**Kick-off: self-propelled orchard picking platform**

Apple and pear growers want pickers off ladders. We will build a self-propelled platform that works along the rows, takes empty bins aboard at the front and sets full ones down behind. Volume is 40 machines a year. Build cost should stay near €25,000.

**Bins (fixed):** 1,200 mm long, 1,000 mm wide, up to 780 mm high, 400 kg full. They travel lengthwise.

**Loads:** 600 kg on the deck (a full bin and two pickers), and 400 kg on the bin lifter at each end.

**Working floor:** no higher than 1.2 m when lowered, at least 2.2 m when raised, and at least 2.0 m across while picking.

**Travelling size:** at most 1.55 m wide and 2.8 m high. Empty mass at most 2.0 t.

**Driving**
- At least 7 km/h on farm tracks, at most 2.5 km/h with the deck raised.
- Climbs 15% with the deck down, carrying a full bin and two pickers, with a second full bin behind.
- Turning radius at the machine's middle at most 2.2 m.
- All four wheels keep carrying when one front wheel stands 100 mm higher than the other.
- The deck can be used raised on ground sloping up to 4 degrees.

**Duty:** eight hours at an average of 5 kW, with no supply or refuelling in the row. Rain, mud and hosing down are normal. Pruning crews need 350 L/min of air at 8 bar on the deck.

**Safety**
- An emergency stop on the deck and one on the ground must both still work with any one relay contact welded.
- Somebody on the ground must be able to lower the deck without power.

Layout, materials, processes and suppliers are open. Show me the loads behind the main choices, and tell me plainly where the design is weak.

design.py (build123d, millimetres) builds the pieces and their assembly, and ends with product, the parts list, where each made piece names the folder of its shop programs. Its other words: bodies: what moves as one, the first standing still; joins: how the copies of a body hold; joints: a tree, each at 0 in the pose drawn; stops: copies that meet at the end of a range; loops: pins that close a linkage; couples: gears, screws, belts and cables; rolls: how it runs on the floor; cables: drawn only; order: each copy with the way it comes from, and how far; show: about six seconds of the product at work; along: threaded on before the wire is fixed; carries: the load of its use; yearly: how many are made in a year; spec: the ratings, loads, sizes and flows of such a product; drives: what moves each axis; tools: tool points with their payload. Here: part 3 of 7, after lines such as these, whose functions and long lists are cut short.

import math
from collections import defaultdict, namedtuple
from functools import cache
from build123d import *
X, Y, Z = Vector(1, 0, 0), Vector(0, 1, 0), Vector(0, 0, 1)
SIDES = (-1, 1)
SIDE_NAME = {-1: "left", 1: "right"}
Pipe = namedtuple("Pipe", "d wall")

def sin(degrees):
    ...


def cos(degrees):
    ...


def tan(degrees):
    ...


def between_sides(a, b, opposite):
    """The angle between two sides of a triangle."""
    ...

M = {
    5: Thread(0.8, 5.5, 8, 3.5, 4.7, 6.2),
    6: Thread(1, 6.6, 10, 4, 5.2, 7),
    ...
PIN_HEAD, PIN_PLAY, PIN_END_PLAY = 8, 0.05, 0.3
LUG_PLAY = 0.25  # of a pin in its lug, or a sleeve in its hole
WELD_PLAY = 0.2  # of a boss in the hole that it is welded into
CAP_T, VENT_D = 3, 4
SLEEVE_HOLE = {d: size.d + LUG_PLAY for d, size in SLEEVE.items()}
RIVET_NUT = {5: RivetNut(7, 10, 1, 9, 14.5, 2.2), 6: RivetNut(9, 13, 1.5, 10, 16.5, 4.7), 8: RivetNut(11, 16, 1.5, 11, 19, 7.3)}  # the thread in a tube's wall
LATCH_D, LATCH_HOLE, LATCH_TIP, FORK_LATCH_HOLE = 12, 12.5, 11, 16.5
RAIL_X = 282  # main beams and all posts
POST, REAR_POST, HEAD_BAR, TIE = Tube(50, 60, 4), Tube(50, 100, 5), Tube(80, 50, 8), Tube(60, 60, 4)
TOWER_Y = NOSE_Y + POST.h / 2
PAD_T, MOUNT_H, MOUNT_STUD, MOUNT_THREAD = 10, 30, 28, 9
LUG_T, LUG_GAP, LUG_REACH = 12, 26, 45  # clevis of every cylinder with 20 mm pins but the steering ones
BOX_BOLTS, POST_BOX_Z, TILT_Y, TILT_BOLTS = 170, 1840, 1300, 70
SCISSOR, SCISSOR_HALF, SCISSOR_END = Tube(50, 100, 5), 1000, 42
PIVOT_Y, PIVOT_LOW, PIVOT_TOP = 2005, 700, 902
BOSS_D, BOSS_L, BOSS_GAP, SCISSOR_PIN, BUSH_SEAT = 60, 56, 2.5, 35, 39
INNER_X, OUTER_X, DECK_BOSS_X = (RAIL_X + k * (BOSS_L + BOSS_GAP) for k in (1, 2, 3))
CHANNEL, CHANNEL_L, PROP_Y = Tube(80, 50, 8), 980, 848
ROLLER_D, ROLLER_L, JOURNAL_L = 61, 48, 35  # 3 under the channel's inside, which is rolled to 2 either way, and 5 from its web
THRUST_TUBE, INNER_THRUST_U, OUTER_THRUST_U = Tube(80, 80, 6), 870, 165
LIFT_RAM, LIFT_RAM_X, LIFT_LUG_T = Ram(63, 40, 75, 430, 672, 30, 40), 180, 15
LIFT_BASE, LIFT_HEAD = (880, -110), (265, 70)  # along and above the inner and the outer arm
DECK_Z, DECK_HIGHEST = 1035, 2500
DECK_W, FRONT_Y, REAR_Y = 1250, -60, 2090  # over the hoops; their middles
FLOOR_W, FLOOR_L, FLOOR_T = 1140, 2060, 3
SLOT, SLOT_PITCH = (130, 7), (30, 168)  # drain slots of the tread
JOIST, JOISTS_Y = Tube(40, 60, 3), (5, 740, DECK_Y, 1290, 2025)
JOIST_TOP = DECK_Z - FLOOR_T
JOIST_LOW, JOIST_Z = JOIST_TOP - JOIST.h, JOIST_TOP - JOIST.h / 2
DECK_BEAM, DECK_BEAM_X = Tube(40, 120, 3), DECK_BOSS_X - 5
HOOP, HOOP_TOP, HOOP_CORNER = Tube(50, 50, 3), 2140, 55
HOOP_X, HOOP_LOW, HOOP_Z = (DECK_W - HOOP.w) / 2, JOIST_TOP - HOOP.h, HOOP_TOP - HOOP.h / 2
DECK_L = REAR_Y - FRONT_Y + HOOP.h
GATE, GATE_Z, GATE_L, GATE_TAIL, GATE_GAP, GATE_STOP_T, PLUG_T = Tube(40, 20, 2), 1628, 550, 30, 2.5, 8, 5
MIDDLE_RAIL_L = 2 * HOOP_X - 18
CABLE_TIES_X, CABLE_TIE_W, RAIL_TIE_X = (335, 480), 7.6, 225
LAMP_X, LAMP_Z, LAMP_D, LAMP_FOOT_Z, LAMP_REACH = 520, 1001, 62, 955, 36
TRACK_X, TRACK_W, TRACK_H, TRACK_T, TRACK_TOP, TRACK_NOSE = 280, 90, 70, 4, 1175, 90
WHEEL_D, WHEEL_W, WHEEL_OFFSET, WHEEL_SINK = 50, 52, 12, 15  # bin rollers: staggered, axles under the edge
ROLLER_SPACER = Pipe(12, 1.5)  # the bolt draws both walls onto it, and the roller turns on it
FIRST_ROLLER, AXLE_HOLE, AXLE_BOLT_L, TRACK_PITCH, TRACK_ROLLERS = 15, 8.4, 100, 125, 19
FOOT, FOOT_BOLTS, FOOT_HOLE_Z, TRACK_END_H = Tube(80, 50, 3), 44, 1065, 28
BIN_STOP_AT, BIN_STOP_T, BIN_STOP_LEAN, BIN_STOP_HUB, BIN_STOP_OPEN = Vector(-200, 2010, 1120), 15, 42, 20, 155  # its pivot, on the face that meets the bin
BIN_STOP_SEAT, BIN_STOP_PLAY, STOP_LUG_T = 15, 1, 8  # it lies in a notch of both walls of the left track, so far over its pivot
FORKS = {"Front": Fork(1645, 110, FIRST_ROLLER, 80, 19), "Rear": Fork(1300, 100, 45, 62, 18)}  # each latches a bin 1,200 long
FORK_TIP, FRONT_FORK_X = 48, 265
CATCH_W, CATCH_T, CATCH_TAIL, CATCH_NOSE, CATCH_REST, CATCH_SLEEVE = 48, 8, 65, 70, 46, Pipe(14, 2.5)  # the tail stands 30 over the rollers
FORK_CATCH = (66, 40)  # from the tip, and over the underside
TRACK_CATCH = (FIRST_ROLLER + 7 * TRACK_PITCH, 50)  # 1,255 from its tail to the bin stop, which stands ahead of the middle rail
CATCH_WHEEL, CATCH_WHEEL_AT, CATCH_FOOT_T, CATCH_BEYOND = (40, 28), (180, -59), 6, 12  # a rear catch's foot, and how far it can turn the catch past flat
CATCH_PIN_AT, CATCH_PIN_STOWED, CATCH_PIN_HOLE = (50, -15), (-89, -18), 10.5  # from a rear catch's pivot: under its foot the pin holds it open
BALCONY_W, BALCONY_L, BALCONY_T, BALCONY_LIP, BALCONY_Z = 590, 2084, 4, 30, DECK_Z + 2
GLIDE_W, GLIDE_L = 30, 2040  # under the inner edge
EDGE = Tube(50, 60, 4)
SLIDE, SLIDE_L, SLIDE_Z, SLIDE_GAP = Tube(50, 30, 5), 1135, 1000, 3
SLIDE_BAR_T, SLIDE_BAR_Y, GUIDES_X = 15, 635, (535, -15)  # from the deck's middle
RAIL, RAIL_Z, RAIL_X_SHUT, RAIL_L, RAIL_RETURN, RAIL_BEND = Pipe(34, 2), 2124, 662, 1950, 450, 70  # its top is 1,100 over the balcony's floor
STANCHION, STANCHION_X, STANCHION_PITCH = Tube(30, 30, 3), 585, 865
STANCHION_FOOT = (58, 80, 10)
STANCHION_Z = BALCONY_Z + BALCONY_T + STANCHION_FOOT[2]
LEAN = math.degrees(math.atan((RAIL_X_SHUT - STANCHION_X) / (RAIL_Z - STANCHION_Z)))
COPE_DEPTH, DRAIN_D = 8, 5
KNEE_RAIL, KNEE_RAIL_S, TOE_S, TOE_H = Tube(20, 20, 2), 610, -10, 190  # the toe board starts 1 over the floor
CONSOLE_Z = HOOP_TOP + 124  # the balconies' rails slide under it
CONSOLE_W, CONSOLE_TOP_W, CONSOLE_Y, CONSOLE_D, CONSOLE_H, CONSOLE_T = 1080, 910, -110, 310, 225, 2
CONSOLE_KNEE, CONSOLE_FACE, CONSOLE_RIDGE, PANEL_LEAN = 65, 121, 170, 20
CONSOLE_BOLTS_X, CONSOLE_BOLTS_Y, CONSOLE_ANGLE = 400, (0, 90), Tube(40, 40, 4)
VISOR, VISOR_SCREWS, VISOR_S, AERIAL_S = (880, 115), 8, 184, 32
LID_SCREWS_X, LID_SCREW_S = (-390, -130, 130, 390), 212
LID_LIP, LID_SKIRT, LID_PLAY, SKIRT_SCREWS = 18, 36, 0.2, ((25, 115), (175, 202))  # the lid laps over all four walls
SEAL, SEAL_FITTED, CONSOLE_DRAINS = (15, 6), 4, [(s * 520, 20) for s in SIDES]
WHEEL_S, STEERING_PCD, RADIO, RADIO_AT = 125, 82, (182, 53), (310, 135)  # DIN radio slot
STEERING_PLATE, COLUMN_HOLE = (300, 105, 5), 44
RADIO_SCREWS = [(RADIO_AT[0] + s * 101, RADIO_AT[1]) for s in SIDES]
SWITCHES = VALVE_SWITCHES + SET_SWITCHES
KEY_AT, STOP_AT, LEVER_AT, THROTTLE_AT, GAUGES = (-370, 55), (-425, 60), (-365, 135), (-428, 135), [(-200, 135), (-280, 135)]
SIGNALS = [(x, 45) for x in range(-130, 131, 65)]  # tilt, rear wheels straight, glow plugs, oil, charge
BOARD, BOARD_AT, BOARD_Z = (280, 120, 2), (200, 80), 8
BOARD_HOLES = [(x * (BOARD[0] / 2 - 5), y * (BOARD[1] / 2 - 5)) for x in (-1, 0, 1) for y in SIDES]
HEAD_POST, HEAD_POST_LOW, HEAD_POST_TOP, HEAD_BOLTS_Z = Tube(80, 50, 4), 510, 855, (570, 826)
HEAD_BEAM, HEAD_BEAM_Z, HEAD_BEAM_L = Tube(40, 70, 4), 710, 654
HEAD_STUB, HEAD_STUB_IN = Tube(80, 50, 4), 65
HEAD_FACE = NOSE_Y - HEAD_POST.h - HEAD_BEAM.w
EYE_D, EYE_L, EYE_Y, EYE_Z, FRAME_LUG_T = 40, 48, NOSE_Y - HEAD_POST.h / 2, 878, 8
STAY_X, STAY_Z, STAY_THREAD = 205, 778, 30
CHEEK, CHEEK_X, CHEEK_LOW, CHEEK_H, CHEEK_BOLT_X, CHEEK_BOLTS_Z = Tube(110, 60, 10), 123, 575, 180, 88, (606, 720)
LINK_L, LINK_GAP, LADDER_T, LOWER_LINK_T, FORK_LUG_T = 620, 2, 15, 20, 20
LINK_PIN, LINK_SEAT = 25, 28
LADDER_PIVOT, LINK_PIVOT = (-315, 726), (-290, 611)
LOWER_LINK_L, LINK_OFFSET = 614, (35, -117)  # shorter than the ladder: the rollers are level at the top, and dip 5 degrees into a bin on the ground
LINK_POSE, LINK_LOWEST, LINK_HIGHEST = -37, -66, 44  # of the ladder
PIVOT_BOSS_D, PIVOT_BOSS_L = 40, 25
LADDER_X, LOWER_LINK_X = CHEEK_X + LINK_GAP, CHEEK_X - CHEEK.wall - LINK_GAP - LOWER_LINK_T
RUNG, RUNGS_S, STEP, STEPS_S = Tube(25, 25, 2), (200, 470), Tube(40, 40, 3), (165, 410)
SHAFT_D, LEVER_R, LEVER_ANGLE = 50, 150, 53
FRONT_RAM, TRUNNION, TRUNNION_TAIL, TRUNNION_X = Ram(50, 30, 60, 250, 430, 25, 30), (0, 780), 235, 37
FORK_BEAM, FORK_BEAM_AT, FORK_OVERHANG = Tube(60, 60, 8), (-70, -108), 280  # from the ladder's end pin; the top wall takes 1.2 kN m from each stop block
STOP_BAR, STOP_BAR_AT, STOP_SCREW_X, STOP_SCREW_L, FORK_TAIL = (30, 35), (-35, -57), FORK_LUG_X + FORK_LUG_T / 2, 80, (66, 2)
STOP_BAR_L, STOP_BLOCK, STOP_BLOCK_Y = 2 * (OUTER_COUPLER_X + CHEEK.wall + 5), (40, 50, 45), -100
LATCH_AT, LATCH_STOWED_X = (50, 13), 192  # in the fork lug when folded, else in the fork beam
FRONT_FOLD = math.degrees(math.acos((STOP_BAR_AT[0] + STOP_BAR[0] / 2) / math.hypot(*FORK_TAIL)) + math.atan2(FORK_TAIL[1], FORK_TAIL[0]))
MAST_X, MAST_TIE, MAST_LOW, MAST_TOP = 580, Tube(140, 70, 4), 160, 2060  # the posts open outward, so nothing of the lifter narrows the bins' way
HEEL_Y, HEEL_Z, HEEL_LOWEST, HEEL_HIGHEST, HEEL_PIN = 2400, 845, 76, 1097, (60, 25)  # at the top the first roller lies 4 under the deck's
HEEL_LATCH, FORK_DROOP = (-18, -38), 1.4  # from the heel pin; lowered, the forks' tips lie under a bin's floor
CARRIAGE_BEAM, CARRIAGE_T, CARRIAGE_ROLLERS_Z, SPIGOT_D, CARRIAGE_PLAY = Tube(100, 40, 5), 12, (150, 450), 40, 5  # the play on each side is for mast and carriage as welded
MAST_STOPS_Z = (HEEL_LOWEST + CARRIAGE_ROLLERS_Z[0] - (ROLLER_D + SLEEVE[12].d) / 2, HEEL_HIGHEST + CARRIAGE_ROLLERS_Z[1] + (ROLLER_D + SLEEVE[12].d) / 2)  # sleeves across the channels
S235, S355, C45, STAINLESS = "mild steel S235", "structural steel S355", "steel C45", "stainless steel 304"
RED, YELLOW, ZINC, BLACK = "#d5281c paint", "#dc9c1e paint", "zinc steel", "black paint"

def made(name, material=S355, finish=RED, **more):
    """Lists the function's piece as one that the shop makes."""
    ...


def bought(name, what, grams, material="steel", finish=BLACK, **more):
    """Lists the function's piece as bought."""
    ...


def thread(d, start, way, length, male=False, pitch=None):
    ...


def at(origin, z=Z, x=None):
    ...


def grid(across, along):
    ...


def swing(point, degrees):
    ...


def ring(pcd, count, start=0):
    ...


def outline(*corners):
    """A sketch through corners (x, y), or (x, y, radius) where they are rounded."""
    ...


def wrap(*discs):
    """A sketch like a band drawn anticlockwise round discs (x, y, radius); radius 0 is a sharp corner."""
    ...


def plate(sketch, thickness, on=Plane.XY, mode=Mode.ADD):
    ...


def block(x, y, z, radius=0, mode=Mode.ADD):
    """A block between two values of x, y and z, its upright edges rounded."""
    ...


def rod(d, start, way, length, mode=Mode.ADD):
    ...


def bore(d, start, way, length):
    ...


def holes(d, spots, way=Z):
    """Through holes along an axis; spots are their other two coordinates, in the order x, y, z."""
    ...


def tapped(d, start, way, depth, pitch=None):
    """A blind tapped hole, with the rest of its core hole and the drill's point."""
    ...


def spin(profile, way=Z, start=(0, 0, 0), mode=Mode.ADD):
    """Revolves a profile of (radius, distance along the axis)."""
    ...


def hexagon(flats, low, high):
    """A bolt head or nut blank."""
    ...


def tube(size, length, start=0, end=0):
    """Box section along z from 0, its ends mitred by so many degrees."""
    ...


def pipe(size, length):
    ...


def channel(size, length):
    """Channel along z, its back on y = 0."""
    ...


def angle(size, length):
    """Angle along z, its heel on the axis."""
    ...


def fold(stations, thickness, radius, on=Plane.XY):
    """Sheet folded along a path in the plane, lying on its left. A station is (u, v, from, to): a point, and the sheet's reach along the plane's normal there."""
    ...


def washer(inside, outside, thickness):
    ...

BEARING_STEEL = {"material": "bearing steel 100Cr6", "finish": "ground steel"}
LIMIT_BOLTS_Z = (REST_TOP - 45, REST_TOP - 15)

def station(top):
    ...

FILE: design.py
@bought("Ground control", "control station with a keyed two-pole raise and lower switch 12 V 10 A, spring return, and the knob of two pull cables, IP67", 240, "PC", "grey plastic")
def make_ground_control():
    return station([(0, 50), (15, 50), (15, 58), (8, 60), (8, 76, 3), (0, 76)])


@bought("Isolator", "battery isolator switch 12 V 250 A with 50 A fuse, IP67", 260, "PA6", "black plastic")
def make_isolator():
    return station([(0, 50), (18, 50), (16, 72, 3), (0, 72)])


@bought("Deck switch", "inductive proximity switch, range 15 mm, 12 V, PNP 200 mA, IP67", 110, "PBT", "grey plastic")
def make_deck_switch():
    top = JOIST_LOW - LIMIT_BOLTS_Z[0]
    with BuildPart() as switch:  # 8 mm under the lowered deck's first joist
        block((-15, 15), (-20, top - 8), (0, 20), 3)
        holes(M[5].clear, [(0, z - LIMIT_BOLTS_Z[0]) for z in LIMIT_BOLTS_Z])
    return switch.part


# ---------------------------------------------------------------- scissor, all

@made("Scissor arm")
def make_scissor_arm():
    with BuildPart() as arm:
        tube(SCISSOR, 2 * (SCISSOR_HALF + SCISSOR_END))
        holes(BOSS_D + WELD_PLAY, [(0, SCISSOR_END + k * SCISSOR_HALF) for k in range(3)], X)
    return arm.part


def sleeve_profile(outside, inside, length):
    a, b = inside / 2, outside / 2
    return [(a + 1, 0), (b - 0.5, 0), (b, 0.5), (b, length - 0.5), (b - 0.5, length), (a + 1, length), (a, length - 1), (a, 1)]


@made("Pin boss")
def make_pin_boss():
    with BuildPart() as boss:
        spin(sleeve_profile(BOSS_D, SCISSOR_PIN, BOSS_L))
    return boss.part


@made("Bushed boss")
def make_bushed_boss():
    with BuildPart() as boss:
        spin(sleeve_profile(BOSS_D, BUSH_SEAT, BOSS_L))
    return boss.part


def stub_profile(*root):
    """A roller's journal from z = 0, on the root given."""
    r = (SCISSOR_PIN - PIN_PLAY) / 2
    return [*root, (r, 0), (r, JOURNAL_L - 1), (r - 1, JOURNAL_L), (0, JOURNAL_L)]


ARM_STUB = stub_profile((0, -BOSS_L - BOSS_GAP), (BOSS_D / 2, -BOSS_L - BOSS_GAP), (BOSS_D / 2, 0))
CARRIAGE_STUB = stub_profile((0, -CARRIAGE_T - 4), (SPIGOT_D / 2, -CARRIAGE_T - 4), (SPIGOT_D / 2, -4), (25, -4), (25, 0))
STUB_THREAD = 26


@made("Arm stub")
def make_arm_stub():
    with BuildPart() as stub:
        spin(ARM_STUB)
        tapped(16, (0, 0, JOURNAL_L), -Z, STUB_THREAD)
    return stub.part


@made("Carriage stub")
def make_carriage_stub():
    with BuildPart() as stub:
        spin(CARRIAGE_STUB)
        tapped(16, (0, 0, JOURNAL_L), -Z, STUB_THREAD)
    return stub.part


ROLLER_PROFILE = [(BUSH_SEAT / 2 + 1, 0), (ROLLER_D / 2 - 1, 0), (ROLLER_D / 2, 1), (ROLLER_D / 2, ROLLER_L - 6), (ROLLER_D / 2 - 4.5, ROLLER_L),  # clear of the channel's root radius
                  (26, ROLLER_L), (26, JOURNAL_L - 0.4), (BUSH_SEAT / 2, JOURNAL_L - 0.4), (BUSH_SEAT / 2, 1)]


@made("Channel roller", "alloy steel 42CrMo4", ZINC)
def make_channel_roller():
    with BuildPart() as roller:
        spin(ROLLER_PROFILE)
    return roller.part


@made("Roller channel")
def make_roller_channel():
    with BuildPart() as rail:
        channel(CHANNEL, CHANNEL_L)
        holes(LATCH_HOLE, [(CHANNEL.h / 2 + 4, PROP_Y)], X)  # a pin here props the raised deck for work under it
    return rail.part


def cross_tube(size, length):
    with BuildPart() as cross:
        tube(size, length)
        bore(VENT_D, (0, -size.h / 2, length / 2), Y, size.wall)
    return cross.part


@made("Inner tie")
def make_inner_tie():
    return cross_tube(TIE, 2 * INNER_X - SCISSOR.w)


@made("Outer tie")
def make_outer_tie():
    return cross_tube(TIE, 2 * OUTER_X - SCISSOR.w)


@made("Inner thrust tube")
def make_inner_thrust_tube():
    return cross_tube(THRUST_TUBE, 2 * INNER_X - SCISSOR.w)


@made("Outer thrust tube")
def make_outer_thrust_tube():
    return cross_tube(THRUST_TUBE, 2 * OUTER_X + SCISSOR.w - 20)


@made("Lift base lug")
def make_lift_base_lug():
    u, v = INNER_THRUST_U - LIFT_BASE[0], -THRUST_TUBE.h / 2 - LIFT_BASE[1]
    with BuildPart() as lug:
        plate(wrap((0, 0, 34), (u + 40, v, 0), (u - 24, v, 0)), LIFT_LUG_T)
        holes(LIFT_RAM.pin + LUG_PLAY, [(0, 0)])
    return lug.part


@made("Lift head lug")
def make_lift_head_lug():
    u, v = OUTER_THRUST_U + THRUST_TUBE.w / 2 - LIFT_HEAD[0], SCISSOR.h / 2 - LIFT_HEAD[1]
    with BuildPart() as lug:
        plate(wrap((0, 0, 34), (u, v + THRUST_TUBE.h, 0), (u, v, 0)), LIFT_LUG_T)
        holes(LIFT_RAM.pin + LUG_PLAY, [(0, 0)])
    return lug.part


# ---------------------------------------------------------------- deck

DECK_START = FRONT_Y - HOOP.h / 2


@made("Deck beam")
def make_deck_beam():
    with BuildPart() as beam:
        tube(DECK_BEAM, DECK_L)
        holes(BOSS_D + WELD_PLAY, [(PIVOT_TOP - JOIST_LOW + DECK_BEAM.h / 2, PIVOT_Y - DECK_START)], X)
    return beam.part


@made("Joist", S235)
def make_joist():
    with BuildPart() as joist:
        tube(JOIST, FLOOR_W)
    return joist.part


@made("Slide bar")
def make_slide_bar():
    with BuildPart() as bar:
        block((-FLOOR_W / 2, FLOOR_W / 2), (JOIST_LOW - SLIDE_Z, JOIST_TOP - SLIDE_Z), (0, SLIDE_BAR_T))
        holes(12, [(s * x, 0) for x in GUIDES_X for s in SIDES])
    return bar.part


ANCHOR_L = JOISTS_Y[3] - JOISTS_Y[2] - JOIST.w


@made("Cylinder anchor", S235)
def make_cylinder_anchor():
    return cross_tube(JOIST, ANCHOR_L)

def tread(width, length, middle=0, across=False):
    """The slots lie the way that the sheet spans."""
    pitch = SLOT_PITCH[::-1] if across else SLOT_PITCH
    with BuildPart(Plane.XY.offset(-1), mode=Mode.PRIVATE) as slot:
        with BuildSketch(Plane.XY.offset(-1)):
            SlotOverall(*SLOT, rotation=0 if across else 90)
        extrude(amount=BALCONY_T + 2)
    with Locations((middle, 0)), GridLocations(*pitch, int(width / pitch[0]), int(length / pitch[1])):
        add(slot.part, mode=Mode.SUBTRACT)


@made("Floor")
def make_floor():
    with BuildPart() as floor:
        block((-FLOOR_W / 2, FLOOR_W / 2), (-FLOOR_L / 2, FLOOR_L / 2), (0, FLOOR_T), 3)
        tread(FLOOR_W - 200, FLOOR_L)
    return floor.part


@made("Packer")
def make_packer():
    with BuildPart() as packer:
        block((-16, 16), (-21, 21), (0, HOOP_LOW - JOIST_LOW), 2)
    return packer.part


@made("End bar")
def make_end_bar():
    with BuildPart() as bar:
        tube(HOOP, 2 * HOOP_X - HOOP.w)
    return bar.part


@made("Hoop post")
def make_hoop_post():
    with BuildPart() as post:
        tube(HOOP, HOOP_Z - HOOP_CORNER - HOOP_LOW, end=22.5)
        holes(SLEEVE_HOLE[10], [(0, GATE_Z - HOOP_LOW)], Y)
    return post.part


@made("Cable post")
def make_cable_post():
    with BuildPart() as post:
        add(make_hoop_post())
        for s in SIDES:
            bore(RIVET_NUT[5].hole, (HOOP.w / 2, 0, POST_BOX_Z + s * BOX_BOLTS / 2 - HOOP_LOW), -X, HOOP.wall)
    return post.part


@made("Hoop corner")
def make_hoop_corner():
    with BuildPart() as corner:
        tube(HOOP, HOOP_CORNER / cos(45), -22.5, 22.5)
    return corner.part


@made("Hoop top")
def make_hoop_top():
    with BuildPart() as top:
        tube(HOOP, 2 * (HOOP_X - HOOP_CORNER), -22.5, 22.5)
    return top.part


@made("Gate stop")
def make_gate_stop():
    with BuildPart() as stop:
        block((2, HOOP.h / 2 + GATE_GAP + GATE.h), (-30, 0), (0, GATE_STOP_T), 2)
    return stop.part


@made("Rail keeper")
def make_rail_keeper():
    near, far = HOOP.h / 2 + GATE_GAP - 1, HOOP.h / 2 + GATE_GAP + GATE.h + 1
    with BuildPart() as keeper:  # the middle rail's end drops between its jaws
        plate(outline((2, -30, 2), (far + 14, -30, 6), (far + 14, 55, 3), (far + 7, 55, 2), (far, GATE.w), (far, 0), (near, 0), (near, GATE.w), (near - 7, 55, 2), (2, 55, 2)), GATE_STOP_T)
    return keeper.part


def gate_bar(length):
    with BuildPart() as bar:
        tube(GATE, GATE_TAIL + length)
        holes(SLEEVE_HOLE[10], [(0, GATE_TAIL)], Y)
    return bar.part


@made("Gate", S235, YELLOW)
def make_gate():
    return gate_bar(GATE_L)


@made("Middle rail", S235)
def make_middle_rail():
    return gate_bar(MIDDLE_RAIL_L)


@made("Lamp bracket", S235)
def make_lamp_bracket():
    with BuildPart() as bracket:
        fold([(-LAMP_REACH - 14, 0, -14, 14), (0, 0, -14, 14), (0, 65, -14, 14)], 3, 4, Plane.YZ)
        holes(M[8].clear, [(0, -LAMP_REACH)])
    return bracket.part


@bought("Lamp", "round work lamp 62 mm, 12 V 10 W, IP67, on an M8 stud", 180, "PC and aluminium", "white plastic", threads=[thread(8, (0, 0, 0), -Z, 15, True)])
def make_lamp():
    r, z = LAMP_D / 2, LAMP_Z - LAMP_FOOT_Z - 3
    with BuildPart() as lamp:
        spin([(0, -22), (r - 4, -22, 3), (r, -16), (r, -6), (r - 3, -5), (r - 6, 22, 14), (0, 22)], Y, (0, 0, z))
        spin([(0, -15), (4, -15), (4, 0), (10, 0), (8, z - 15), (0, z - 15)])
    return lamp.part


LAMP_LEAD_D, LAMP_LEAD_AT = 5, (-HOOP.h / 2 - 2.5, 15)  # on the front end bar


@bought("Cable tie", "cable tie 300 x 7.6, weather-resistant", 3, "PA6", "black plastic", flexible=True)
def make_cable_tie():
    r = 1.5 * HOOP.wall
    low_front, top_front, low_back, top_back = ((y, z, r) for y, z in grid(HOOP.h - 2 * r, HOOP.w - 2 * r))
    with BuildPart() as tie:  # without its head
        for grow, mode in ((1.5, Mode.ADD), (0, Mode.SUBTRACT)):
            plate(wrap(*[(y, z, radius + grow) for y, z, radius in (low_front, low_back, top_back, top_front, (*LAMP_LEAD_AT, LAMP_LEAD_D / 2))]), CABLE_TIE_W, mode=mode)
    return tie.part


@bought("Rail tie", "cable tie 200 x 7.6, natural", 2, "PA6", "white plastic", flexible=True)
def make_rail_tie():
    with BuildPart() as tie:  # without its head
        for grow, mode in ((1.5, Mode.ADD), (0, Mode.SUBTRACT)):
            block((-GATE.w / 2 - grow, GATE.w / 2 + grow), (-GATE.h / 2 - grow, GATE.h / 2 + grow), (0, CABLE_TIE_W), 1.5 * GATE.wall + grow, mode)
    return tie.part


# ---------------------------------------------------------------- roller tracks

TRACK_LOW = TRACK_TOP - TRACK_H
TRACK_L = TRACK_NOSE + DECK_L
TRACK_AXLES = [(s, TRACK_H - WHEEL_SINK) for s in range(FIRST_ROLLER, TRACK_PITCH * TRACK_ROLLERS, TRACK_PITCH) if s != TRACK_CATCH[0]]
CATCH_R = CATCH_SLEEVE.d / 2


def fork_axles(end):
    length, heel, first, pitch, rollers = FORKS[end]
    return [(s, heel - (heel - FORK_TIP) * s / length - WHEEL_SINK) for s in range(first, first + pitch * rollers, pitch)]


def fork_catch(end):
    return FORKS[end].length - FORK_CATCH[0], FORK_CATCH[1]


def catch_bolts(pivot, nose=1, beyond=0):
    """A catch's pivot, and the bolt that its tail lies on when it is pushed flat, or so many degrees beyond."""
    along, up = swing((-CATCH_REST, CATCH_R - 4), beyond)
    return [pivot, (pivot[0] + nose * along, pivot[1] + up)]


def catch_slope(pivot):
    """With its nose on the channel's floor."""
    return math.degrees(math.asin((pivot[1] - TRACK_T) / math.hypot(CATCH_NOSE, CATCH_R)) + math.atan(CATCH_R / CATCH_NOSE))


CATCH_LOWEST = HEEL_LOWEST + swing((fork_catch("Rear")[0] - HEEL_PIN[0], FORK_CATCH[1] - HEEL_PIN[1]), -FORK_DROOP)[1]
CATCH_RELEASE = catch_slope(FORK_CATCH) + FORK_DROOP - math.degrees(math.atan2(CATCH_WHEEL_AT[1], CATCH_WHEEL_AT[0]) + math.asin((CATCH_LOWEST - CATCH_WHEEL[0] / 2) / math.hypot(*CATCH_WHEEL_AT)))


def trough(length, radius, *corners):
    """Folded along y from 0, open upward; the corners run from left to right."""
    fold([(x, z, -length, 0) for x, z in corners], TRACK_T, radius, Plane.XZ)


@made("Deck track")
def make_deck_track():
    with BuildPart() as track:
        trough(TRACK_L, 8, (-TRACK_W / 2, TRACK_H), (-TRACK_W / 2, 0), (TRACK_W / 2, 0), (TRACK_W / 2, TRACK_H))
        holes(AXLE_HOLE, [*TRACK_AXLES, *catch_bolts(TRACK_CATCH, -1)], X)
        holes(M[8].clear, [(x, TRACK_NOSE + DECK_L / 2 + y) for x, y in grid(FOOT_BOLTS, REAR_Y - FRONT_Y)])
        notch = BIN_STOP_AT.Y - DECK_START + TRACK_NOSE
        block((-TRACK_W, TRACK_W), (notch - BIN_STOP_PLAY, notch + BIN_STOP_T + BIN_STOP_PLAY), (BIN_STOP_AT.Z + BIN_STOP_SEAT - TRACK_LOW, TRACK_H), mode=Mode.SUBTRACT)
    return track.part


@cache
def make_fork_half(side, end):
    length, heel = FORKS[end][:2]
    with BuildPart() as half:  # the channel is too deep for the press brake, so two halves are welded along its floor
        trough(length, 5, *[(0, 0), (side * TRACK_W / 2, 0), (side * TRACK_W / 2, heel)][::side])
        plate(outline((0, heel), (length, FORK_TIP), (length, heel)), TRACK_W, Plane.YZ.offset(-TRACK_W / 2), Mode.SUBTRACT)
        holes(AXLE_HOLE, [*fork_axles(end), *catch_bolts(fork_catch(end), beyond=CATCH_BEYOND * (end == "Rear"))], X)
        if end == "Rear":
            holes(CATCH_PIN_HOLE, [(fork_catch(end)[0] + along, FORK_CATCH[1] + up) for along, up in (CATCH_PIN_AT, CATCH_PIN_STOWED)], X)
            holes(20 + LUG_PLAY, [HEEL_PIN], X)
            holes(LATCH_HOLE, [(HEEL_PIN[0] + HEEL_LATCH[1], HEEL_PIN[1] - HEEL_LATCH[0])], X)  # for the upright fork; lowered, its heel lies over the bolt
            block((-CATCH_FOOT_T / 2 - 3, CATCH_FOOT_T / 2 + 3), (fork_catch(end)[0] + 24, length), (0, TRACK_T), mode=Mode.SUBTRACT)  # for the catch's foot
    return half.part


for hand in SIDE_NAME.values():
    made(f"Front fork {hand} half", S235)
    made(f"Rear fork {hand} half", S235)


SPACER_L = TRACK_W - 2 * TRACK_T
HUB_L = SPACER_L - 1.5  # acetal grows 0.2 in the wet and 0.3 in the sun
ROLLER_WEB = WHEEL_OFFSET  # the mould parts here


def bin_roller_profile(draft=0.6):
    """Tread, web and hub, from the middle of the hub."""
    r, near, far, rim = WHEEL_D / 2, HUB_L / 2 - ROLLER_WEB, HUB_L / 2 + ROLLER_WEB, WHEEL_W / 2
    k, z, seat, hub = tan(draft), ROLLER_WEB, ROLLER_SPACER.d / 2 + 0.15, ROLLER_SPACER.d / 2 + 3.6
    return [(r, z), (r - k * rim, z + rim), (r - 3 + k * rim, z + rim), (r - 3, z + 1, 0.8), (hub, z + 1, 0.8), (hub - k * near, z + near), (seat + k * near, z + near), (seat, z),
            (seat + k * far, z - far), (hub - k * far, z - far), (hub, z - 1, 0.8), (r - 3, z - 1, 0.8), (r - 3 + k * rim, z - rim), (r - k * rim, z - rim)]


@made("White roller", "acetal (POM)", "#e9edf2 plastic", folder="bin_roller")
def make_bin_roller():
    with BuildPart() as roller:
        spin(bin_roller_profile())
    return roller.part


made("Black roller", "acetal (POM)", "#2c3038 plastic", folder="bin_roller")


@made("Roller spacer", S235, ZINC)
def make_roller_spacer():
    with BuildPart() as spacer:
        pipe(ROLLER_SPACER, SPACER_L)
    return spacer.part


@made("Catch sleeve", S235, ZINC)
def make_catch_sleeve():
    with BuildPart() as sleeve:
        pipe(CATCH_SLEEVE, HUB_L)
    return sleeve.part


@made("Catch plate", finish=ZINC)
def make_catch_plate():
    with BuildPart() as ramp:
        block((-CATCH_W / 2, CATCH_W / 2), (-CATCH_TAIL, CATCH_NOSE), (0, CATCH_T), 3)
    return ramp.part


@made("Catch foot", finish=ZINC)
def make_catch_foot():
    with BuildPart() as foot:  # ground from 22 over to 43 under the wheels' lifts it, and the full bin can leave the rear forks
        plate(wrap((22, CATCH_R, 0), (*CATCH_WHEEL_AT, 10), (CATCH_NOSE - 2, CATCH_R, 0)), CATCH_FOOT_T)
        holes(AXLE_HOLE, [CATCH_WHEEL_AT])
    return foot.part


@bought("Catch wheel", "solid nylon wheel 40 x 28, plain bore 8", 34, "PA6", "white plastic")
def make_catch_wheel():
    (d, w), inside = CATCH_WHEEL, AXLE_HOLE / 2
    with BuildPart() as wheel:  # a pair rolls on the turf, and doesn't sink in
        spin([(inside, 0), (9, 0), (9, 1), (d / 2, 1, 3), (d / 2, w - 1, 3), (9, w - 1), (9, w), (inside, w)])
    return wheel.part


@made("Track end")
def make_track_end():
    half = TRACK_W / 2 - TRACK_T
    with BuildPart() as end:  # under the first roller
        plate(outline((-half, TRACK_T, 8), (half, TRACK_T, 8), (half, TRACK_END_H), (-half, TRACK_END_H)), TRACK_T)
    return end.part


@made("Plain foot")
def make_plain_foot():
    with BuildPart() as foot:
        tube(FOOT, TRACK_LOW - PAD_T - JOIST_TOP)
    return foot.part


@made("Track foot")
def make_track_foot():
    with BuildPart() as foot:
        add(make_plain_foot())
        holes(SLEEVE_HOLE[10], [(0, FOOT_HOLE_Z - JOIST_TOP)], Y)
    return foot.part


@made("Foot plate")
def make_foot_plate():
    with BuildPart() as top:
        block((-FOOT.w / 2, FOOT.w / 2), (-FOOT.h / 2, FOOT.h / 2), (0, PAD_T), 4)
        holes(8, [(s * FOOT_BOLTS / 2, 0) for s in SIDES])
    return top.part


STOP_WALL = TRACK_X - TRACK_W / 2 + BIN_STOP_AT.X  # from the bin stop's pivot to the track
BIN_STOP_REST = swing((45, BIN_STOP_HUB + 5), BIN_STOP_LEAN + BIN_STOP_OPEN)  # the bolt that it lies on when thrown over


@made("Bin stop")
def make_bin_stop():
    hub, tail = BIN_STOP_HUB, STOP_WALL + TRACK_W + 10
    horn, heel = swing((154, hub), BIN_STOP_LEAN), swing((-hub, hub), BIN_STOP_LEAN)
    with BuildPart() as lever:  # the notches take the bin's blow, and none of it reaches the pivot; its weight keeps it in them
        plate(outline((*heel, 12), (-8, -hub, 12), (hub, -hub, 10), (STOP_WALL - 4, BIN_STOP_SEAT, 2), (tail, BIN_STOP_SEAT, 5), (tail, 50, 10), (horn[0] + 22, horn[1], 8), (*horn, 8)), BIN_STOP_T)
        holes(10.5, [(0, 0)])
    return lever.part


@made("Stop lug")
def make_stop_lug():
    with BuildPart() as lug:
        plate(wrap((0, 0, 16), (*BIN_STOP_REST, 13), (STOP_WALL, -2, 0), (STOP_WALL, TRACK_TOP - 5 - BIN_STOP_AT.Z, 0)), STOP_LUG_T)
        holes(10.5, [(0, 0), BIN_STOP_REST])
    return lug.part


COUPLING_STEM = FOOT.h + 30


@bought("Air coupling", "self-closing quick coupling for air, 10 bar, on a bulkhead stem M10 with hose tail", 140, "brass", "nickel", threads=[thread(10, (0, 0, 4 - FOOT.h), -Z, 18, True)])
def make_air_coupling():
    with BuildPart() as coupling:  # for pruning shears
        hexagon(21, 0, 12)
        spin([(0, -COUPLING_STEM), (3.5, -COUPLING_STEM), (3.5, -FOOT.h - 14), (5, -FOOT.h - 14), (5, 0), (9, 0), (9, 18), (12, 18), (12, 46, 2), (6, 46), (6, 24), (0, 24)])
    return coupling.part


# ---------------------------------------------------------------- balconies, drawn as the right one, shut

EDGE_X = (DECK_W - EDGE.w) / 2
EDGE_L = BALCONY_L - 20
STANCHION_L = (RAIL_Z - STANCHION_Z) / cos(LEAN)  # to the rail's axis


@made("Balcony floor")
def make_balcony_floor():
    with BuildPart() as floor:
        fold([(y, z + BALCONY_T, -BALCONY_W, 0) for y, z in ((BALCONY_L / 2, -BALCONY_LIP), (BALCONY_L / 2, 0), (-BALCONY_L / 2, 0), (-BALCONY_L / 2, -BALCONY_LIP))], BALCONY_T, 6, Plane.YZ)
        tread(BALCONY_W - 60, FLOOR_L - 40, -10 - BALCONY_W / 2, across=True)
    return floor.part


@bought("Glide strip", "self-adhesive UHMW-PE glide strip 30 x 2, 2040 long", 115, "UHMW-PE", "black plastic")
def make_glide_strip():
    with BuildPart() as strip:
        block((0, GLIDE_W), (-GLIDE_L / 2, GLIDE_L / 2), (DECK_Z - BALCONY_Z, 0))
    return strip.part


@made("Edge tube")
def make_edge_tube():
    with BuildPart() as edge:
        tube(EDGE, EDGE_L)
    return edge.part


@made("Slide")
def make_slide():
    with BuildPart() as slide:
        channel(SLIDE, SLIDE_L)
    return slide.part


@bought("Guide roller", "combined support and side guide roller 39 x 24, sealed, stud M12", 210, threads=[thread(12, (0, 0, 0), -Z, 14, True)], **BEARING_STEEL)
def make_guide_roller():
    r, end = SLIDE.w / 2 - SLIDE.wall - 0.5, SLIDE_GAP + SLIDE.h - SLIDE.wall - 0.8
    with BuildPart() as roller:
        spin([(0, -14), (6, -14), (6, 0), (11, 0), (11, 4), (r, 4, 1), (r, end - 2, 2), (12, end - 2), (12, end), (0, end)])
        plate(outline(*ring(6 / cos(30), 6)), 6, Plane.XY.offset(end - 6), Mode.SUBTRACT)
    return roller.part


@made("Stanchion")
def make_stanchion():
    with BuildPart() as post:
        tube(STANCHION, STANCHION_L - COPE_DEPTH - 1, LEAN)
        holes(RAIL.d + WELD_PLAY, [(0, STANCHION_L)], Y)  # coped for the top rail
        bore(DRAIN_D, (STANCHION.w / 2, 0, 12), -X, STANCHION.wall)
    return post.part


@made("Stanchion foot")
def make_stanchion_foot():
    w, l, t = STANCHION_FOOT
    with BuildPart() as foot:
        block((-w / 2, w / 2), (-l / 2, l / 2), (0, t), 8)
    return foot.part


@made("Knee rail", S235)
def make_knee_rail():
    return cross_tube(KNEE_RAIL, STANCHION_PITCH - STANCHION.h)


@made("Toe board", S235)
def make_toe_board():
    with BuildPart() as board:
        block((-STANCHION_PITCH - 10, STANCHION_PITCH + 10), (0, TOE_H), (0, 2), 8)
        half = STANCHION_FOOT[1] / 2 + 2
        for y in (-STANCHION_PITCH, 0, STANCHION_PITCH):  # over the stanchions' feet and their welds
            block((y - half, y + half), (-1, STANCHION_FOOT[2] + 6), (-1, 3), mode=Mode.SUBTRACT)
    return board.part


@made("Top rail")
def make_top_rail():
    with BuildPart() as rail:
        with BuildLine() as path:
            FilletPolyline((-RAIL_RETURN, -RAIL_L / 2), (0, -RAIL_L / 2), (0, RAIL_L / 2), (-RAIL_RETURN, RAIL_L / 2), radius=RAIL_BEND)
        with BuildSketch(Plane((-RAIL_RETURN, -RAIL_L / 2, 0), z_dir=X)):
            Circle(RAIL.d / 2)
            Circle(RAIL.d / 2 - RAIL.wall, mode=Mode.SUBTRACT)
        sweep(path=path.line)
    return rail.part


# ---------------------------------------------------------------- console, from the middle of its lower front edge

SLOPE = math.degrees(math.atan((CONSOLE_H - CONSOLE_FACE) / CONSOLE_RIDGE))
PANEL = at((0, CONSOLE_D, 0), (0, cos(PANEL_LEAN), sin(PANEL_LEAN)), -X)  # the operator's side
ROOF = at((0, 0, CONSOLE_FACE), (0, -sin(SLOPE), cos(SLOPE)), X)
VISOR_HOLES = [((k - (VISOR_SCREWS - 1) / 2) * (VISOR[0] - 40) / (VISOR_SCREWS - 1), VISOR_S) for k in range(VISOR_SCREWS)]
PILOT_D, SWITCH_HOLE, GAUGE_HOLE = 3.3, 22.3, 52.5
CONSOLE_WAY, CONSOLE_WAY_D = (490, 120), 60
END_LEAN = math.degrees(math.atan((CONSOLE_W - CONSOLE_TOP_W) / 2 / (CONSOLE_H - CONSOLE_KNEE)))
WALLS_UNDER = CONSOLE_T + SEAL_FITTED  # the walls' edges, under the lid's outside


def console_half(z):
    return (CONSOLE_W - (CONSOLE_W - CONSOLE_TOP_W) * max(z - CONSOLE_KNEE, 0) / (CONSOLE_H - CONSOLE_KNEE)) / 2


def panel_y(z, out=0):
    return CONSOLE_D - z * tan(PANEL_LEAN) + out / cos(PANEL_LEAN)


def roof_z(y, under=0):
    return CONSOLE_FACE + y * tan(SLOPE) - under / cos(SLOPE)


def ridge(under):
    return CONSOLE_RIDGE + under * tan(SLOPE / 2), CONSOLE_H - under


def flank(side, out=0):
    """The plane of an end's leaning part, from its knee; z is to the right."""
    return at((side * CONSOLE_W / 2, 0, CONSOLE_KNEE), (cos(END_LEAN), 0, side * sin(END_LEAN)), Y) * Pos(0, 0, side * out)


def on_flank(y, z, *radius):
    return y, (z - CONSOLE_KNEE) / cos(END_LEAN), *radius


def console_sheet(*points, inset=0, console=Pos()):
    fold([(y, z, inset - console_half(z), console_half(z) - inset) for y, z in points], CONSOLE_T, 2, Plane(console * Plane.YZ.location))


def pierce(face, d, spots):
    for x, y in spots:
        bore(d, (face * Pos(x, y, 0.5)).position, -Plane(face).z_dir, 2 * CONSOLE_T + 1)


@made("Console body", S235)
def make_console_body():
    with BuildPart() as body:
        console_sheet((0, roof_z(CONSOLE_T, WALLS_UNDER)), (0, CONSOLE_KNEE), (0, 0), *[(panel_y(z), z) for z in (0, CONSOLE_KNEE, CONSOLE_H - 15)])
        for d, spots in ((M[8].clear, [(s * CONSOLE_BOLTS_X, y - CONSOLE_Y) for s in SIDES for y in CONSOLE_BOLTS_Y]), (CONSOLE_WAY_D, [CONSOLE_WAY]), (6, CONSOLE_DRAINS),
                         (4.2, [(BOARD_AT[0] + x, BOARD_AT[1] + y) for x, y in BOARD_HOLES])):
            pierce(Pos(0, 0, CONSOLE_T), d, spots)
        pierce(PANEL, SWITCH_HOLE, [*SWITCHES, *SIGNALS, KEY_AT, STOP_AT, LEVER_AT, THROTTLE_AT])
        pierce(PANEL, GAUGE_HOLE, GAUGES)
        pierce(PANEL, COLUMN_HOLE, [(0, WHEEL_S)])
        pierce(PANEL, M[10].clear, [(x, WHEEL_S + y) for x, y in ring(STEERING_PCD, 4, 45)])
        pierce(PANEL, PILOT_D, [*((x, LID_SCREW_S) for x in LID_SCREWS_X), *RADIO_SCREWS])
        plate(outline(*[(RADIO_AT[0] + x * RADIO[0] / 2, RADIO_AT[1] + y * RADIO[1] / 2) for x, y in ((-1, -1), (1, -1), (1, 1), (-1, 1))]), -CONSOLE_T, Plane(PANEL), Mode.SUBTRACT)
    return body.part


@made("Steering plate", S235)
def make_steering_plate():
    w, h, t = STEERING_PLATE
    with BuildPart() as doubler:
        block((-w / 2, w / 2), (-h / 2, h / 2), (0, t), 10)
        holes(COLUMN_HOLE, [(0, 0)])
        holes(M[10].clear, ring(STEERING_PCD, 4, 45))
    return doubler.part


LIP_Y = -CONSOLE_T - LID_PLAY
LID_PATH = [*((panel_y(z, CONSOLE_T), z) for z in (CONSOLE_H - LID_SKIRT, CONSOLE_H)), ridge(0), (LIP_Y, roof_z(LIP_Y)), (LIP_Y, CONSOLE_FACE - LID_LIP)]


@made("Console lid", S235)
def make_console_lid():
    with BuildPart() as lid:  # from the front edge of its sloping face
        console_sheet(*LID_PATH, inset=0.6, console=ROOF.inverse())
        pierce(ROOF.inverse() * PANEL * Pos(0, 0, CONSOLE_T), 4.5, [(x, LID_SCREW_S) for x in LID_SCREWS_X])
        pierce(Pos(), PILOT_D, VISOR_HOLES)
        pierce(Pos(), M[6].clear, [(0, AERIAL_S)])
    return lid.part


@made("Lid skirt", S235)
def make_lid_skirt():
    with BuildPart() as skirt:  # welded to the lid's end, it sheds the water over the console's
        plate(outline(*[on_flank(*corner) for corner in (*LID_PATH, (35, CONSOLE_FACE - LID_LIP, 10), (CONSOLE_RIDGE + 15, CONSOLE_H - LID_SKIRT, 10))]), CONSOLE_T)
        holes(4.5, [on_flank(*spot) for spot in SKIRT_SCREWS])
    return skirt.part


@bought("Lid seal", "self-adhesive sponge rubber strip 15 x 6, 1.55 m", 25, "rubber EPDM", "black rubber", flexible=True)
def make_lid_seal():
    (w, t), top = SEAL, CONSOLE_H - CONSOLE_T

    def between_ends(inset):
        return outline(*[(s * (console_half(z) - inset), z) for s, z in ((-1, CONSOLE_KNEE), (1, CONSOLE_KNEE), (1, CONSOLE_H), (-1, CONSOLE_H))])

    with BuildPart() as seal:  # along the lid's front and ends; the walls' edges squeeze it by a third
        fold([(y, z, -CONSOLE_W / 2, CONSOLE_W / 2) for y, z in ((panel_y(top, -2), top), ridge(CONSOLE_T), (-t, roof_z(-t, CONSOLE_T)))], t, 2, Plane.YZ)
        plate(between_ends(0), -CONSOLE_D, Plane.XZ, Mode.INTERSECT)
        plate(between_ends(w), -CONSOLE_D, Plane.XZ.offset(-w), Mode.SUBTRACT)
    return seal.part


def console_end(side):
    low, (y, top) = roof_z(CONSOLE_T, WALLS_UNDER), ridge(WALLS_UNDER)
    reach = [(CONSOLE_T, 4.2, CONSOLE_D - 6), (CONSOLE_KNEE, CONSOLE_T, panel_y(CONSOLE_KNEE, -2.4)), (low, CONSOLE_T, panel_y(low, -2.4)), (top, y, panel_y(top, -2.4))]
    with BuildPart() as end:
        fold([(side * console_half(z), z, -rear, -front) for z, front, rear in reach][::side], CONSOLE_T, 2, Plane.XZ)
        for spot in SKIRT_SCREWS:
            bore(PILOT_D, (flank(side, -2 * CONSOLE_T) * Pos(*on_flank(*spot))).position, Plane(flank(side)).z_dir * side, 3 * CONSOLE_T)
    return end.part


@made("Console right end", S235)
def make_console_right_end():
    return console_end(1)


@made("Console left end", S235)
def make_console_left_end():
    return console_end(-1)


@made("Console post")
def make_console_post():
    with BuildPart() as post:
        tube(HOOP, CONSOLE_Z - HOOP_TOP - CAP_T)
    return post.part


@made("Console bracket", S235)
def make_console_bracket():
    start = FRONT_Y + HOOP.h / 2
    with BuildPart() as bracket:
        angle(CONSOLE_ANGLE, CONSOLE_BOLTS_Y[1] + 25 - start)
        holes(M[8].clear, [(22, y - start) for y in CONSOLE_BOLTS_Y], Y)
    return bracket.part


@made("Visor", "PC", "#bfe6f7 plastic")
def make_visor():
    with BuildPart() as visor:
        block((-VISOR[0] / 2, VISOR[0] / 2), (VISOR_S - 12, VISOR_S - 12 + VISOR[1]), (0, 2), 6)
        holes(5, VISOR_HOLES)
    return visor.part


@bought("Aerial", "radio whip aerial 190 mm on an M6 stud", 60, finish="black plastic", threads=[thread(6, (0, 0, 0), -Z, 12, True)])
def make_aerial():
    with BuildPart() as aerial:
        spin([(0, -12), (3, -12), (3, 0), (20, 0), (17, 10, 4), (0, 18)])
        spin([(0, 0), (9, 0), (4, 50), (2, 55), (1.5, 168), (0, 168)], Vector(0, sin(SLOPE), cos(SLOPE)), (0, 0, 8))
    return aerial.part


STEERING = "hydraulic steering unit 50 cm3 with short column"


@bought("Steering unit", STEERING, 5200, "cast iron", threads=[thread(10, (x, y, 0), -Z, 16) for x, y in ring(STEERING_PCD, 4, 45)])
def make_steering_unit():
    with BuildPart() as unit:
        block((-41, 41), (-41, 41), (-100, 0), 10)
        rod(42, (0, 0, 0), Z, 14)
        bore(20.2, (0, 0, -60), Z, 80)
        for x, y in ring(STEERING_PCD, 4, 45):
            bore(10, (x, y, 0), -Z, 16)
    return unit.part


@bought("Steering shaft", STEERING, 250, finish="ground steel", threads=[thread(12, (0, 0, 32), Z, 17, True)])
def make_steering_shaft():
    with BuildPart() as shaft:
        rod(20, (0, 0, -59.8), Z, 76.8)
        hexagon(16, 17, 31.5)
        rod(12, (0, 0, 31), Z, 18)
    return shaft.part


@bought("Hand wheel", "steering wheel 260 mm, three spokes, hexagon hub", 650, "PP on steel", "black plastic")
def make_hand_wheel():
    with BuildPart() as wheel:
        spin([(108, 39, 10), (130, 39, 10), (130, 61, 10), (108, 61, 10)])
        for x, y in ring(2, 3, 30):
            spoke = Vector(x * 103, y * 103, 42)
            rod(12, (x * 16, y * 16, 8), spoke.normalized(), spoke.length)
        rod(46, (0, 0, 0), Z, 15)
        plate(outline(*ring(16.1 / cos(30), 6)), 15, mode=Mode.SUBTRACT)
        bore(26, (0, 0, 15), Z, 20)
    return wheel.part


def control(name, what, grams, finish, hole=22):
    return bought(name, what, grams, "PA6", finish, threads=[thread(hole, (0, 0, 0), -Z, 16, True, 1.5)])


def control_head(*profile, hole=22):
    """Bezel and threaded barrel; the panel's face is z = 0."""
    spin([(0, -16), (hole / 2, -16), (hole / 2, 0), *profile])


BEZEL, CONTROL_DEPTH = [(15, 0), (15, 7.5), (13.5, 9)], 42


def selector(reach):
    with BuildPart() as switch:
        control_head(*BEZEL, (0, 9))
        block((-4, 4), (-13, reach), (9, 25), 3.5)
    return switch.part


@control("Selector switch", "panel selector switch 22 mm, long handle, 3 positions, spring return", 20, "black plastic")
def make_selector_switch():
    return selector(22)


@control("Latching switch", "panel selector switch 22 mm, 2 positions, stay-put", 20, "black plastic")
def make_latching_switch():
    return selector(14)


@control("Key switch", "key switch 22 mm, two poles, off, run with glow, and start", 45, "chrome")
def make_key_switch():
    with BuildPart() as switch:
        control_head(*BEZEL, (0, 9))
        block((-1.2, 1.2), (-11, 11), (9, 36))
    return switch.part


@control("Stop button", "emergency stop button 22 mm, 40 mm head, twist release, for 2 NC contacts", 30, "red plastic")
def make_stop_button():
    with BuildPart() as button:
        control_head((15, 0), (15, 11), (9, 11), (9, 20), (20, 20), (20, 39, 9), (0, 39))
    return button.part


@control("Travel lever", "single-axis proportional joystick 22 mm with friction hold and neutral detent", 90, "black plastic")
def make_travel_lever():
    with BuildPart() as lever:
        control_head((20, 0), (20, 6), (6, 30), (5, 60), (14, 66, 4), (14, 88, 8), (0, 88))
    return lever.part


@control("Throttle knob", "rotary knob 22 mm with friction hold", 25, "black plastic")
def make_throttle_knob():
    with BuildPart() as knob:
        control_head(*BEZEL, (11, 9), (10, 27, 2), (0, 27))
    return knob.part


@control("Warning lamp", "pilot lamp 22 mm, 12 V LED, screw terminals", 18, "amber plastic")
def make_warning_lamp():
    with BuildPart() as lamp:
        control_head((15, 0), (15, 5), (12, 5), (12, 12, 4), (0, 12))
        rod(20, (0, 0, -16), -Z, CONTROL_DEPTH + CONSOLE_T - 16)
    return lamp.part


@bought("Lamp nut", "ring nut M22 x 1.5 for a pilot lamp", 3, "PA6", "black plastic", threads=[thread(22, (0, 0, 0), Z, 10, False, 1.5)])
def make_lamp_nut():
    return washer(22, 29, 10)


@bought("Grommet", "snap-in rubber cable grommet for a 60 mm hole", 20, "rubber EPDM", "black rubber")
def make_grommet():
    r = CONSOLE_WAY_D / 2
    with BuildPart() as grommet:
        spin([(r - 3, CONSOLE_T + 3, 1.5), (r + 4, CONSOLE_T + 3, 1.5), (r + 4, CONSOLE_T), (r, CONSOLE_T), (r, 0), (r + 0.8, 0), (r - 1, -4), (r - 3, -4, 1)])
    return grommet.part


def control_back(wide):
    with BuildPart() as back:
        rod(29, (0, 0, 0), -Z, 12)
        block((-wide / 2, wide / 2), (-18, 18), (-CONTROL_DEPTH, -12), 2)
        bore(22, (0, 0, 0), -Z, 15)
    return back.part


@bought("Contact block", "ring nut and two-pole contact block for 22 mm controls, 12 V 10 A, screw terminals", 33, "PA6", "grey plastic", threads=[thread(22, (0, 0, 0), -Z, 14, False, 1.5)])
def make_contact_block():
    return control_back(30)


@bought("Hall sensor", "ring nut and Hall-effect position sensor for 22 mm controls, 12 V, output 0.5-4.5 V, with two neutral contacts", 45, "PA6", "black plastic", threads=[thread(22, (0, 0, 0), -Z, 14, False, 1.5)])
def make_hall_sensor():
    return control_back(36)


@control("Gauge", "electric panel gauge 52 mm, 12 V", 130, "chrome", 52)
def make_gauge():
    with BuildPart() as gauge:  # fuel; coolant temperature with hour meter
        control_head((29, 0), (29, 5), (25, 7), (24, 4), (0, 4), hole=52)
        rod(48, (0, 0, -16), -Z, 34)
    return gauge.part


@bought("Gauge nut", "clamp ring M52 x 1.5 for a panel gauge", 15, "PA6", "black plastic", threads=[thread(52, (0, 0, 0), Z, 10, False, 1.5)])
def make_gauge_nut():
    return washer(52, 62, 10)


@bought("Radio", "weatherproof radio 12 V, DIN slot, with a screwed bezel", 700, "steel and ABS", "black plastic")
def make_radio():
    with BuildPart() as radio:
        block((1 - RADIO[0] / 2, RADIO[0] / 2 - 1), (1 - RADIO[1] / 2, RADIO[1] / 2 - 1), (-110, 0))
        block((-110, 110), (-31, 31), (0, 2), 6)
        block((-94, 94), (-29, 29), (0, 14), 5)
        holes(4.5, [(x - RADIO_AT[0], 0) for x, _ in RADIO_SCREWS])
        rod(24, (-65, 0, 14), Z, 10)
    return radio.part


@made("Relay board", "FR4", "green plastic")
def make_relay_board():
    with BuildPart() as board:
        block((-BOARD[0] / 2, BOARD[0] / 2), (-BOARD[1] / 2, BOARD[1] / 2), (0, BOARD[2]))
        holes(3.2, BOARD_HOLES)
    return board.part


# ---------------------------------------------------------------- front lifter

def linkage(ladder):
    """At that angle of the ladder: the lower link's angle, and how far the coupler has turned toward the ground."""
    to_pivot, offset = Vector(LINK_PIVOT) - Vector(LADDER_PIVOT) - Vector(swing((-LINK_L, 0), -ladder)), Vector(LINK_OFFSET)
    link = between_sides(to_pivot.length, LOWER_LINK_L, offset.length) + math.degrees(math.atan2(to_pivot.Y, to_pivot.X))
    return -link, to_pivot.get_angle(offset) - between_sides(to_pivot.length, offset.length, LOWER_LINK_L)


LOWER_LINK_POSE, COUPLER_POSE = linkage(LINK_POSE)
LIFTER_RANGE = [linkage(end)[0] - LOWER_LINK_POSE for end in (LINK_LOWEST, LINK_HIGHEST)]


@made("Head post")
def make_head_post():
    with BuildPart() as post:
        tube(HEAD_POST, HEAD_POST_TOP - HEAD_POST_LOW)
        holes(SLEEVE_HOLE[16], [(0, z - HEAD_POST_LOW) for z in HEAD_BOLTS_Z], Y)
    return post.part

@made("Head beam")
def make_head_beam():
    with BuildPart() as beam:
        tube(HEAD_BEAM, HEAD_BEAM_L)
        holes(SLEEVE_HOLE[12], [(CHEEK_BOLTS_Z[1] - HEAD_BEAM_Z, HEAD_BEAM_L / 2 + s * CHEEK_BOLT_X) for s in SIDES], X)
    return beam.part


@made("Head stub")
def make_head_stub():
    with BuildPart() as stub:
        tube(HEAD_STUB, RAIL_X - HEAD_POST.w / 2 - HEAD_STUB_IN)
        holes(SLEEVE_HOLE[12], [(0, CHEEK_BOLT_X - HEAD_STUB_IN)], X)
    return stub.part


@made("Head eye")
def make_head_eye():
    with BuildPart() as eye:
        rod(EYE_D, (0, 0, 0), Z, EYE_L)
        holes(M[16].clear, [(0, 0)])
    return eye.part


@made("Head stay")
def make_head_stay():
    y, z = HEAD_FACE - TOWER_Y, HEAD_BEAM_Z + HEAD_BEAM.h / 2 - STAY_Z
    with BuildPart() as stay:
        plate(wrap((0, 0, 22), (y + 30, 0, 20), (y + 5, z, 0), (y + HEAD_BEAM.w + 30, z, 0)), FRAME_LUG_T)
        holes(M[16].clear, [(0, 0)])
    return stay.part


def cheek(side):
    """The angle that carries both pivots: its long leg (x) points forward."""
    def up(z):
        return z - CHEEK_LOW if side > 0 else CHEEK_LOW + CHEEK_H - z

    with BuildPart() as bracket:
        angle(CHEEK, CHEEK_H)
        holes(M[12].clear, [(CHEEK_X - CHEEK_BOLT_X, CHEEK_H - up(z)) for z in CHEEK_BOLTS_Z], X)
        holes(LINK_PIN, [(HEAD_FACE - LADDER_PIVOT[0], CHEEK_H - up(LADDER_PIVOT[1]))], Y)
        holes(LINK_SEAT, [(HEAD_FACE - LINK_PIVOT[0], CHEEK_H - up(LINK_PIVOT[1]))], Y)
    return bracket.part


@made("Right cheek")
def make_right_cheek():
    return cheek(1)


@made("Left cheek")
def make_left_cheek():
    return cheek(-1)


@made("Pivot boss")
def make_pivot_boss():
    with BuildPart() as boss:  # gives an overhung pin a long seat
        pipe(Pipe(PIVOT_BOSS_D, (PIVOT_BOSS_D - LINK_PIN) / 2), PIVOT_BOSS_L)
    return boss.part


@made("Stringer")
def make_stringer():
    with BuildPart() as stringer:
        plate(wrap((0, 0, 28), (-LINK_L, 0, 28)), LADDER_T)
        holes(LINK_SEAT, [(0, 0), (-LINK_L, 0)])
    return stringer.part


@made("Rung", S235)
def make_rung():
    return cross_tube(RUNG, 2 * LADDER_X)


@made("Step", S235)
def make_step():
    return cross_tube(STEP, 2 * LOWER_LINK_X)


@made("Lower link")
def make_lower_link():
    with BuildPart() as link:
        plate(wrap((0, 0, 31), (-LOWER_LINK_L, 0, 26)), LOWER_LINK_T)
        holes(SHAFT_D - 10 + WELD_PLAY, [(0, 0)])
        holes(LINK_SEAT, [(-LOWER_LINK_L, 0)])
    return link.part


SHAFT_HALF, SHAFT_THREAD = CHEEK_X + 1, 20
SHAFT_END = [(0, SHAFT_HALF), (LINK_PIN / 2 - 1, SHAFT_HALF), ((LINK_PIN - PIN_PLAY) / 2, SHAFT_HALF - 1), ((LINK_PIN - PIN_PLAY) / 2, LOWER_LINK_X + LOWER_LINK_T + 0.3),
             (SHAFT_D / 2 - 5, LOWER_LINK_X + LOWER_LINK_T + 0.3), (SHAFT_D / 2 - 5, LOWER_LINK_X), (SHAFT_D / 2, LOWER_LINK_X)]


@made("Link shaft")
def make_link_shaft():
    with BuildPart() as shaft:
        spin([*SHAFT_END, *((r, -z) for r, z in SHAFT_END[::-1])])
        for s in SIDES:
            tapped(12, Z * s * SHAFT_HALF, -s * Z, SHAFT_THREAD)
    return shaft.part


@made("Lever")
def make_lever():
    with BuildPart() as lever:
        plate(wrap((0, 0, 38), (LEVER_R, 0, 26)), LUG_T)
        holes(SHAFT_D + WELD_PLAY, [(0, 0)])
        holes(FRONT_RAM.pin + LUG_PLAY, [(LEVER_R, 0)])
    return lever.part


def coupler_plate(*discs):
    """Round the fork pin and those discs, and flat against the stop bar."""
    (y, z), (w, h) = STOP_BAR_AT, STOP_BAR
    plate(wrap((0, 0, 26), (y + w / 2, z + h / 2, 0), (y + w / 2, z - h / 2, 0), *discs), CHEEK.wall)
    holes(LINK_PIN, [(0, 0)])
    holes(FORK_LATCH_HOLE, [swing(LATCH_AT, -FRONT_FOLD)])


@made("Coupler")
def make_coupler():
    with BuildPart() as coupler:
        coupler_plate((*LINK_OFFSET, 26), (35, -60, 22))
        holes(LINK_PIN, [LINK_OFFSET])
    return coupler.part


@made("Outer coupler")
def make_outer_coupler():
    with BuildPart() as coupler:  # puts fork pin and latch in double shear
        coupler_plate((5, -56, 18))
    return coupler.part


@made("Stop bar")
def make_stop_bar():
    with BuildPart() as bar:
        block((-STOP_BAR[0] / 2, STOP_BAR[0] / 2), (-STOP_BAR[1] / 2, STOP_BAR[1] / 2), (0, STOP_BAR_L))
    return bar.part


FORK_BEAM_TOP = FORK_BEAM_AT[1] + FORK_BEAM.h / 2
FORK_BEAM_L = 2 * FRONT_FORK_X + TRACK_W


@made("Fork beam")
def make_fork_beam():
    with BuildPart() as beam:
        tube(FORK_BEAM, FORK_BEAM_L)
        holes(FORK_LATCH_HOLE, [(0, FORK_BEAM_L / 2 + LATCH_STOWED_X)], Y)
    return beam.part


@made("Fork lug")
def make_fork_lug():
    front, back, low = STOP_BLOCK_Y, STOP_BLOCK_Y + STOP_BLOCK[2], FORK_BEAM_TOP + STOP_BLOCK[1]
    with BuildPart() as lug:
        plate(outline((front, low), (back, low), (16, low, 15), (30, -8, 10), FORK_TAIL, (FORK_TAIL[0] + 2, 28, 12), (-45, 27, 25), (front, low + 10, 10)), FORK_LUG_T)
        holes(LINK_PIN + LUG_PLAY, [(0, 0)])
        holes(FORK_LATCH_HOLE, [LATCH_AT])
    return lug.part


@made("Stop block", threads=[thread(16, (0, STOP_BAR_AT[1] - FORK_BEAM_TOP - STOP_BLOCK[1] / 2, 0), Z, STOP_BLOCK[2])])
def make_stop_block():
    with BuildPart() as foot:  # between the fork beam and its lug; its screw sets the forks' tilt
        Box(*STOP_BLOCK, align=(Align.CENTER, Align.CENTER, Align.MIN))
        holes(16, [(0, STOP_BAR_AT[1] - FORK_BEAM_TOP - STOP_BLOCK[1] / 2)])
    return foot.part


# ---------------------------------------------------------------- rear lifter

@made("Mast post")
def make_mast_post():
    with BuildPart() as post:
        channel(CHANNEL, MAST_TOP - MAST_LOW)
        holes(M[12].clear, [(CHANNEL.h / 2, MAST_STOPS_Z[0] - MAST_LOW)], X)
    return post.part


@made("Mast tie")
def make_mast_tie():
    with BuildPart() as tie:
        tube(MAST_TIE, DECK_W - 2 * CAP_T)
    return tie.part
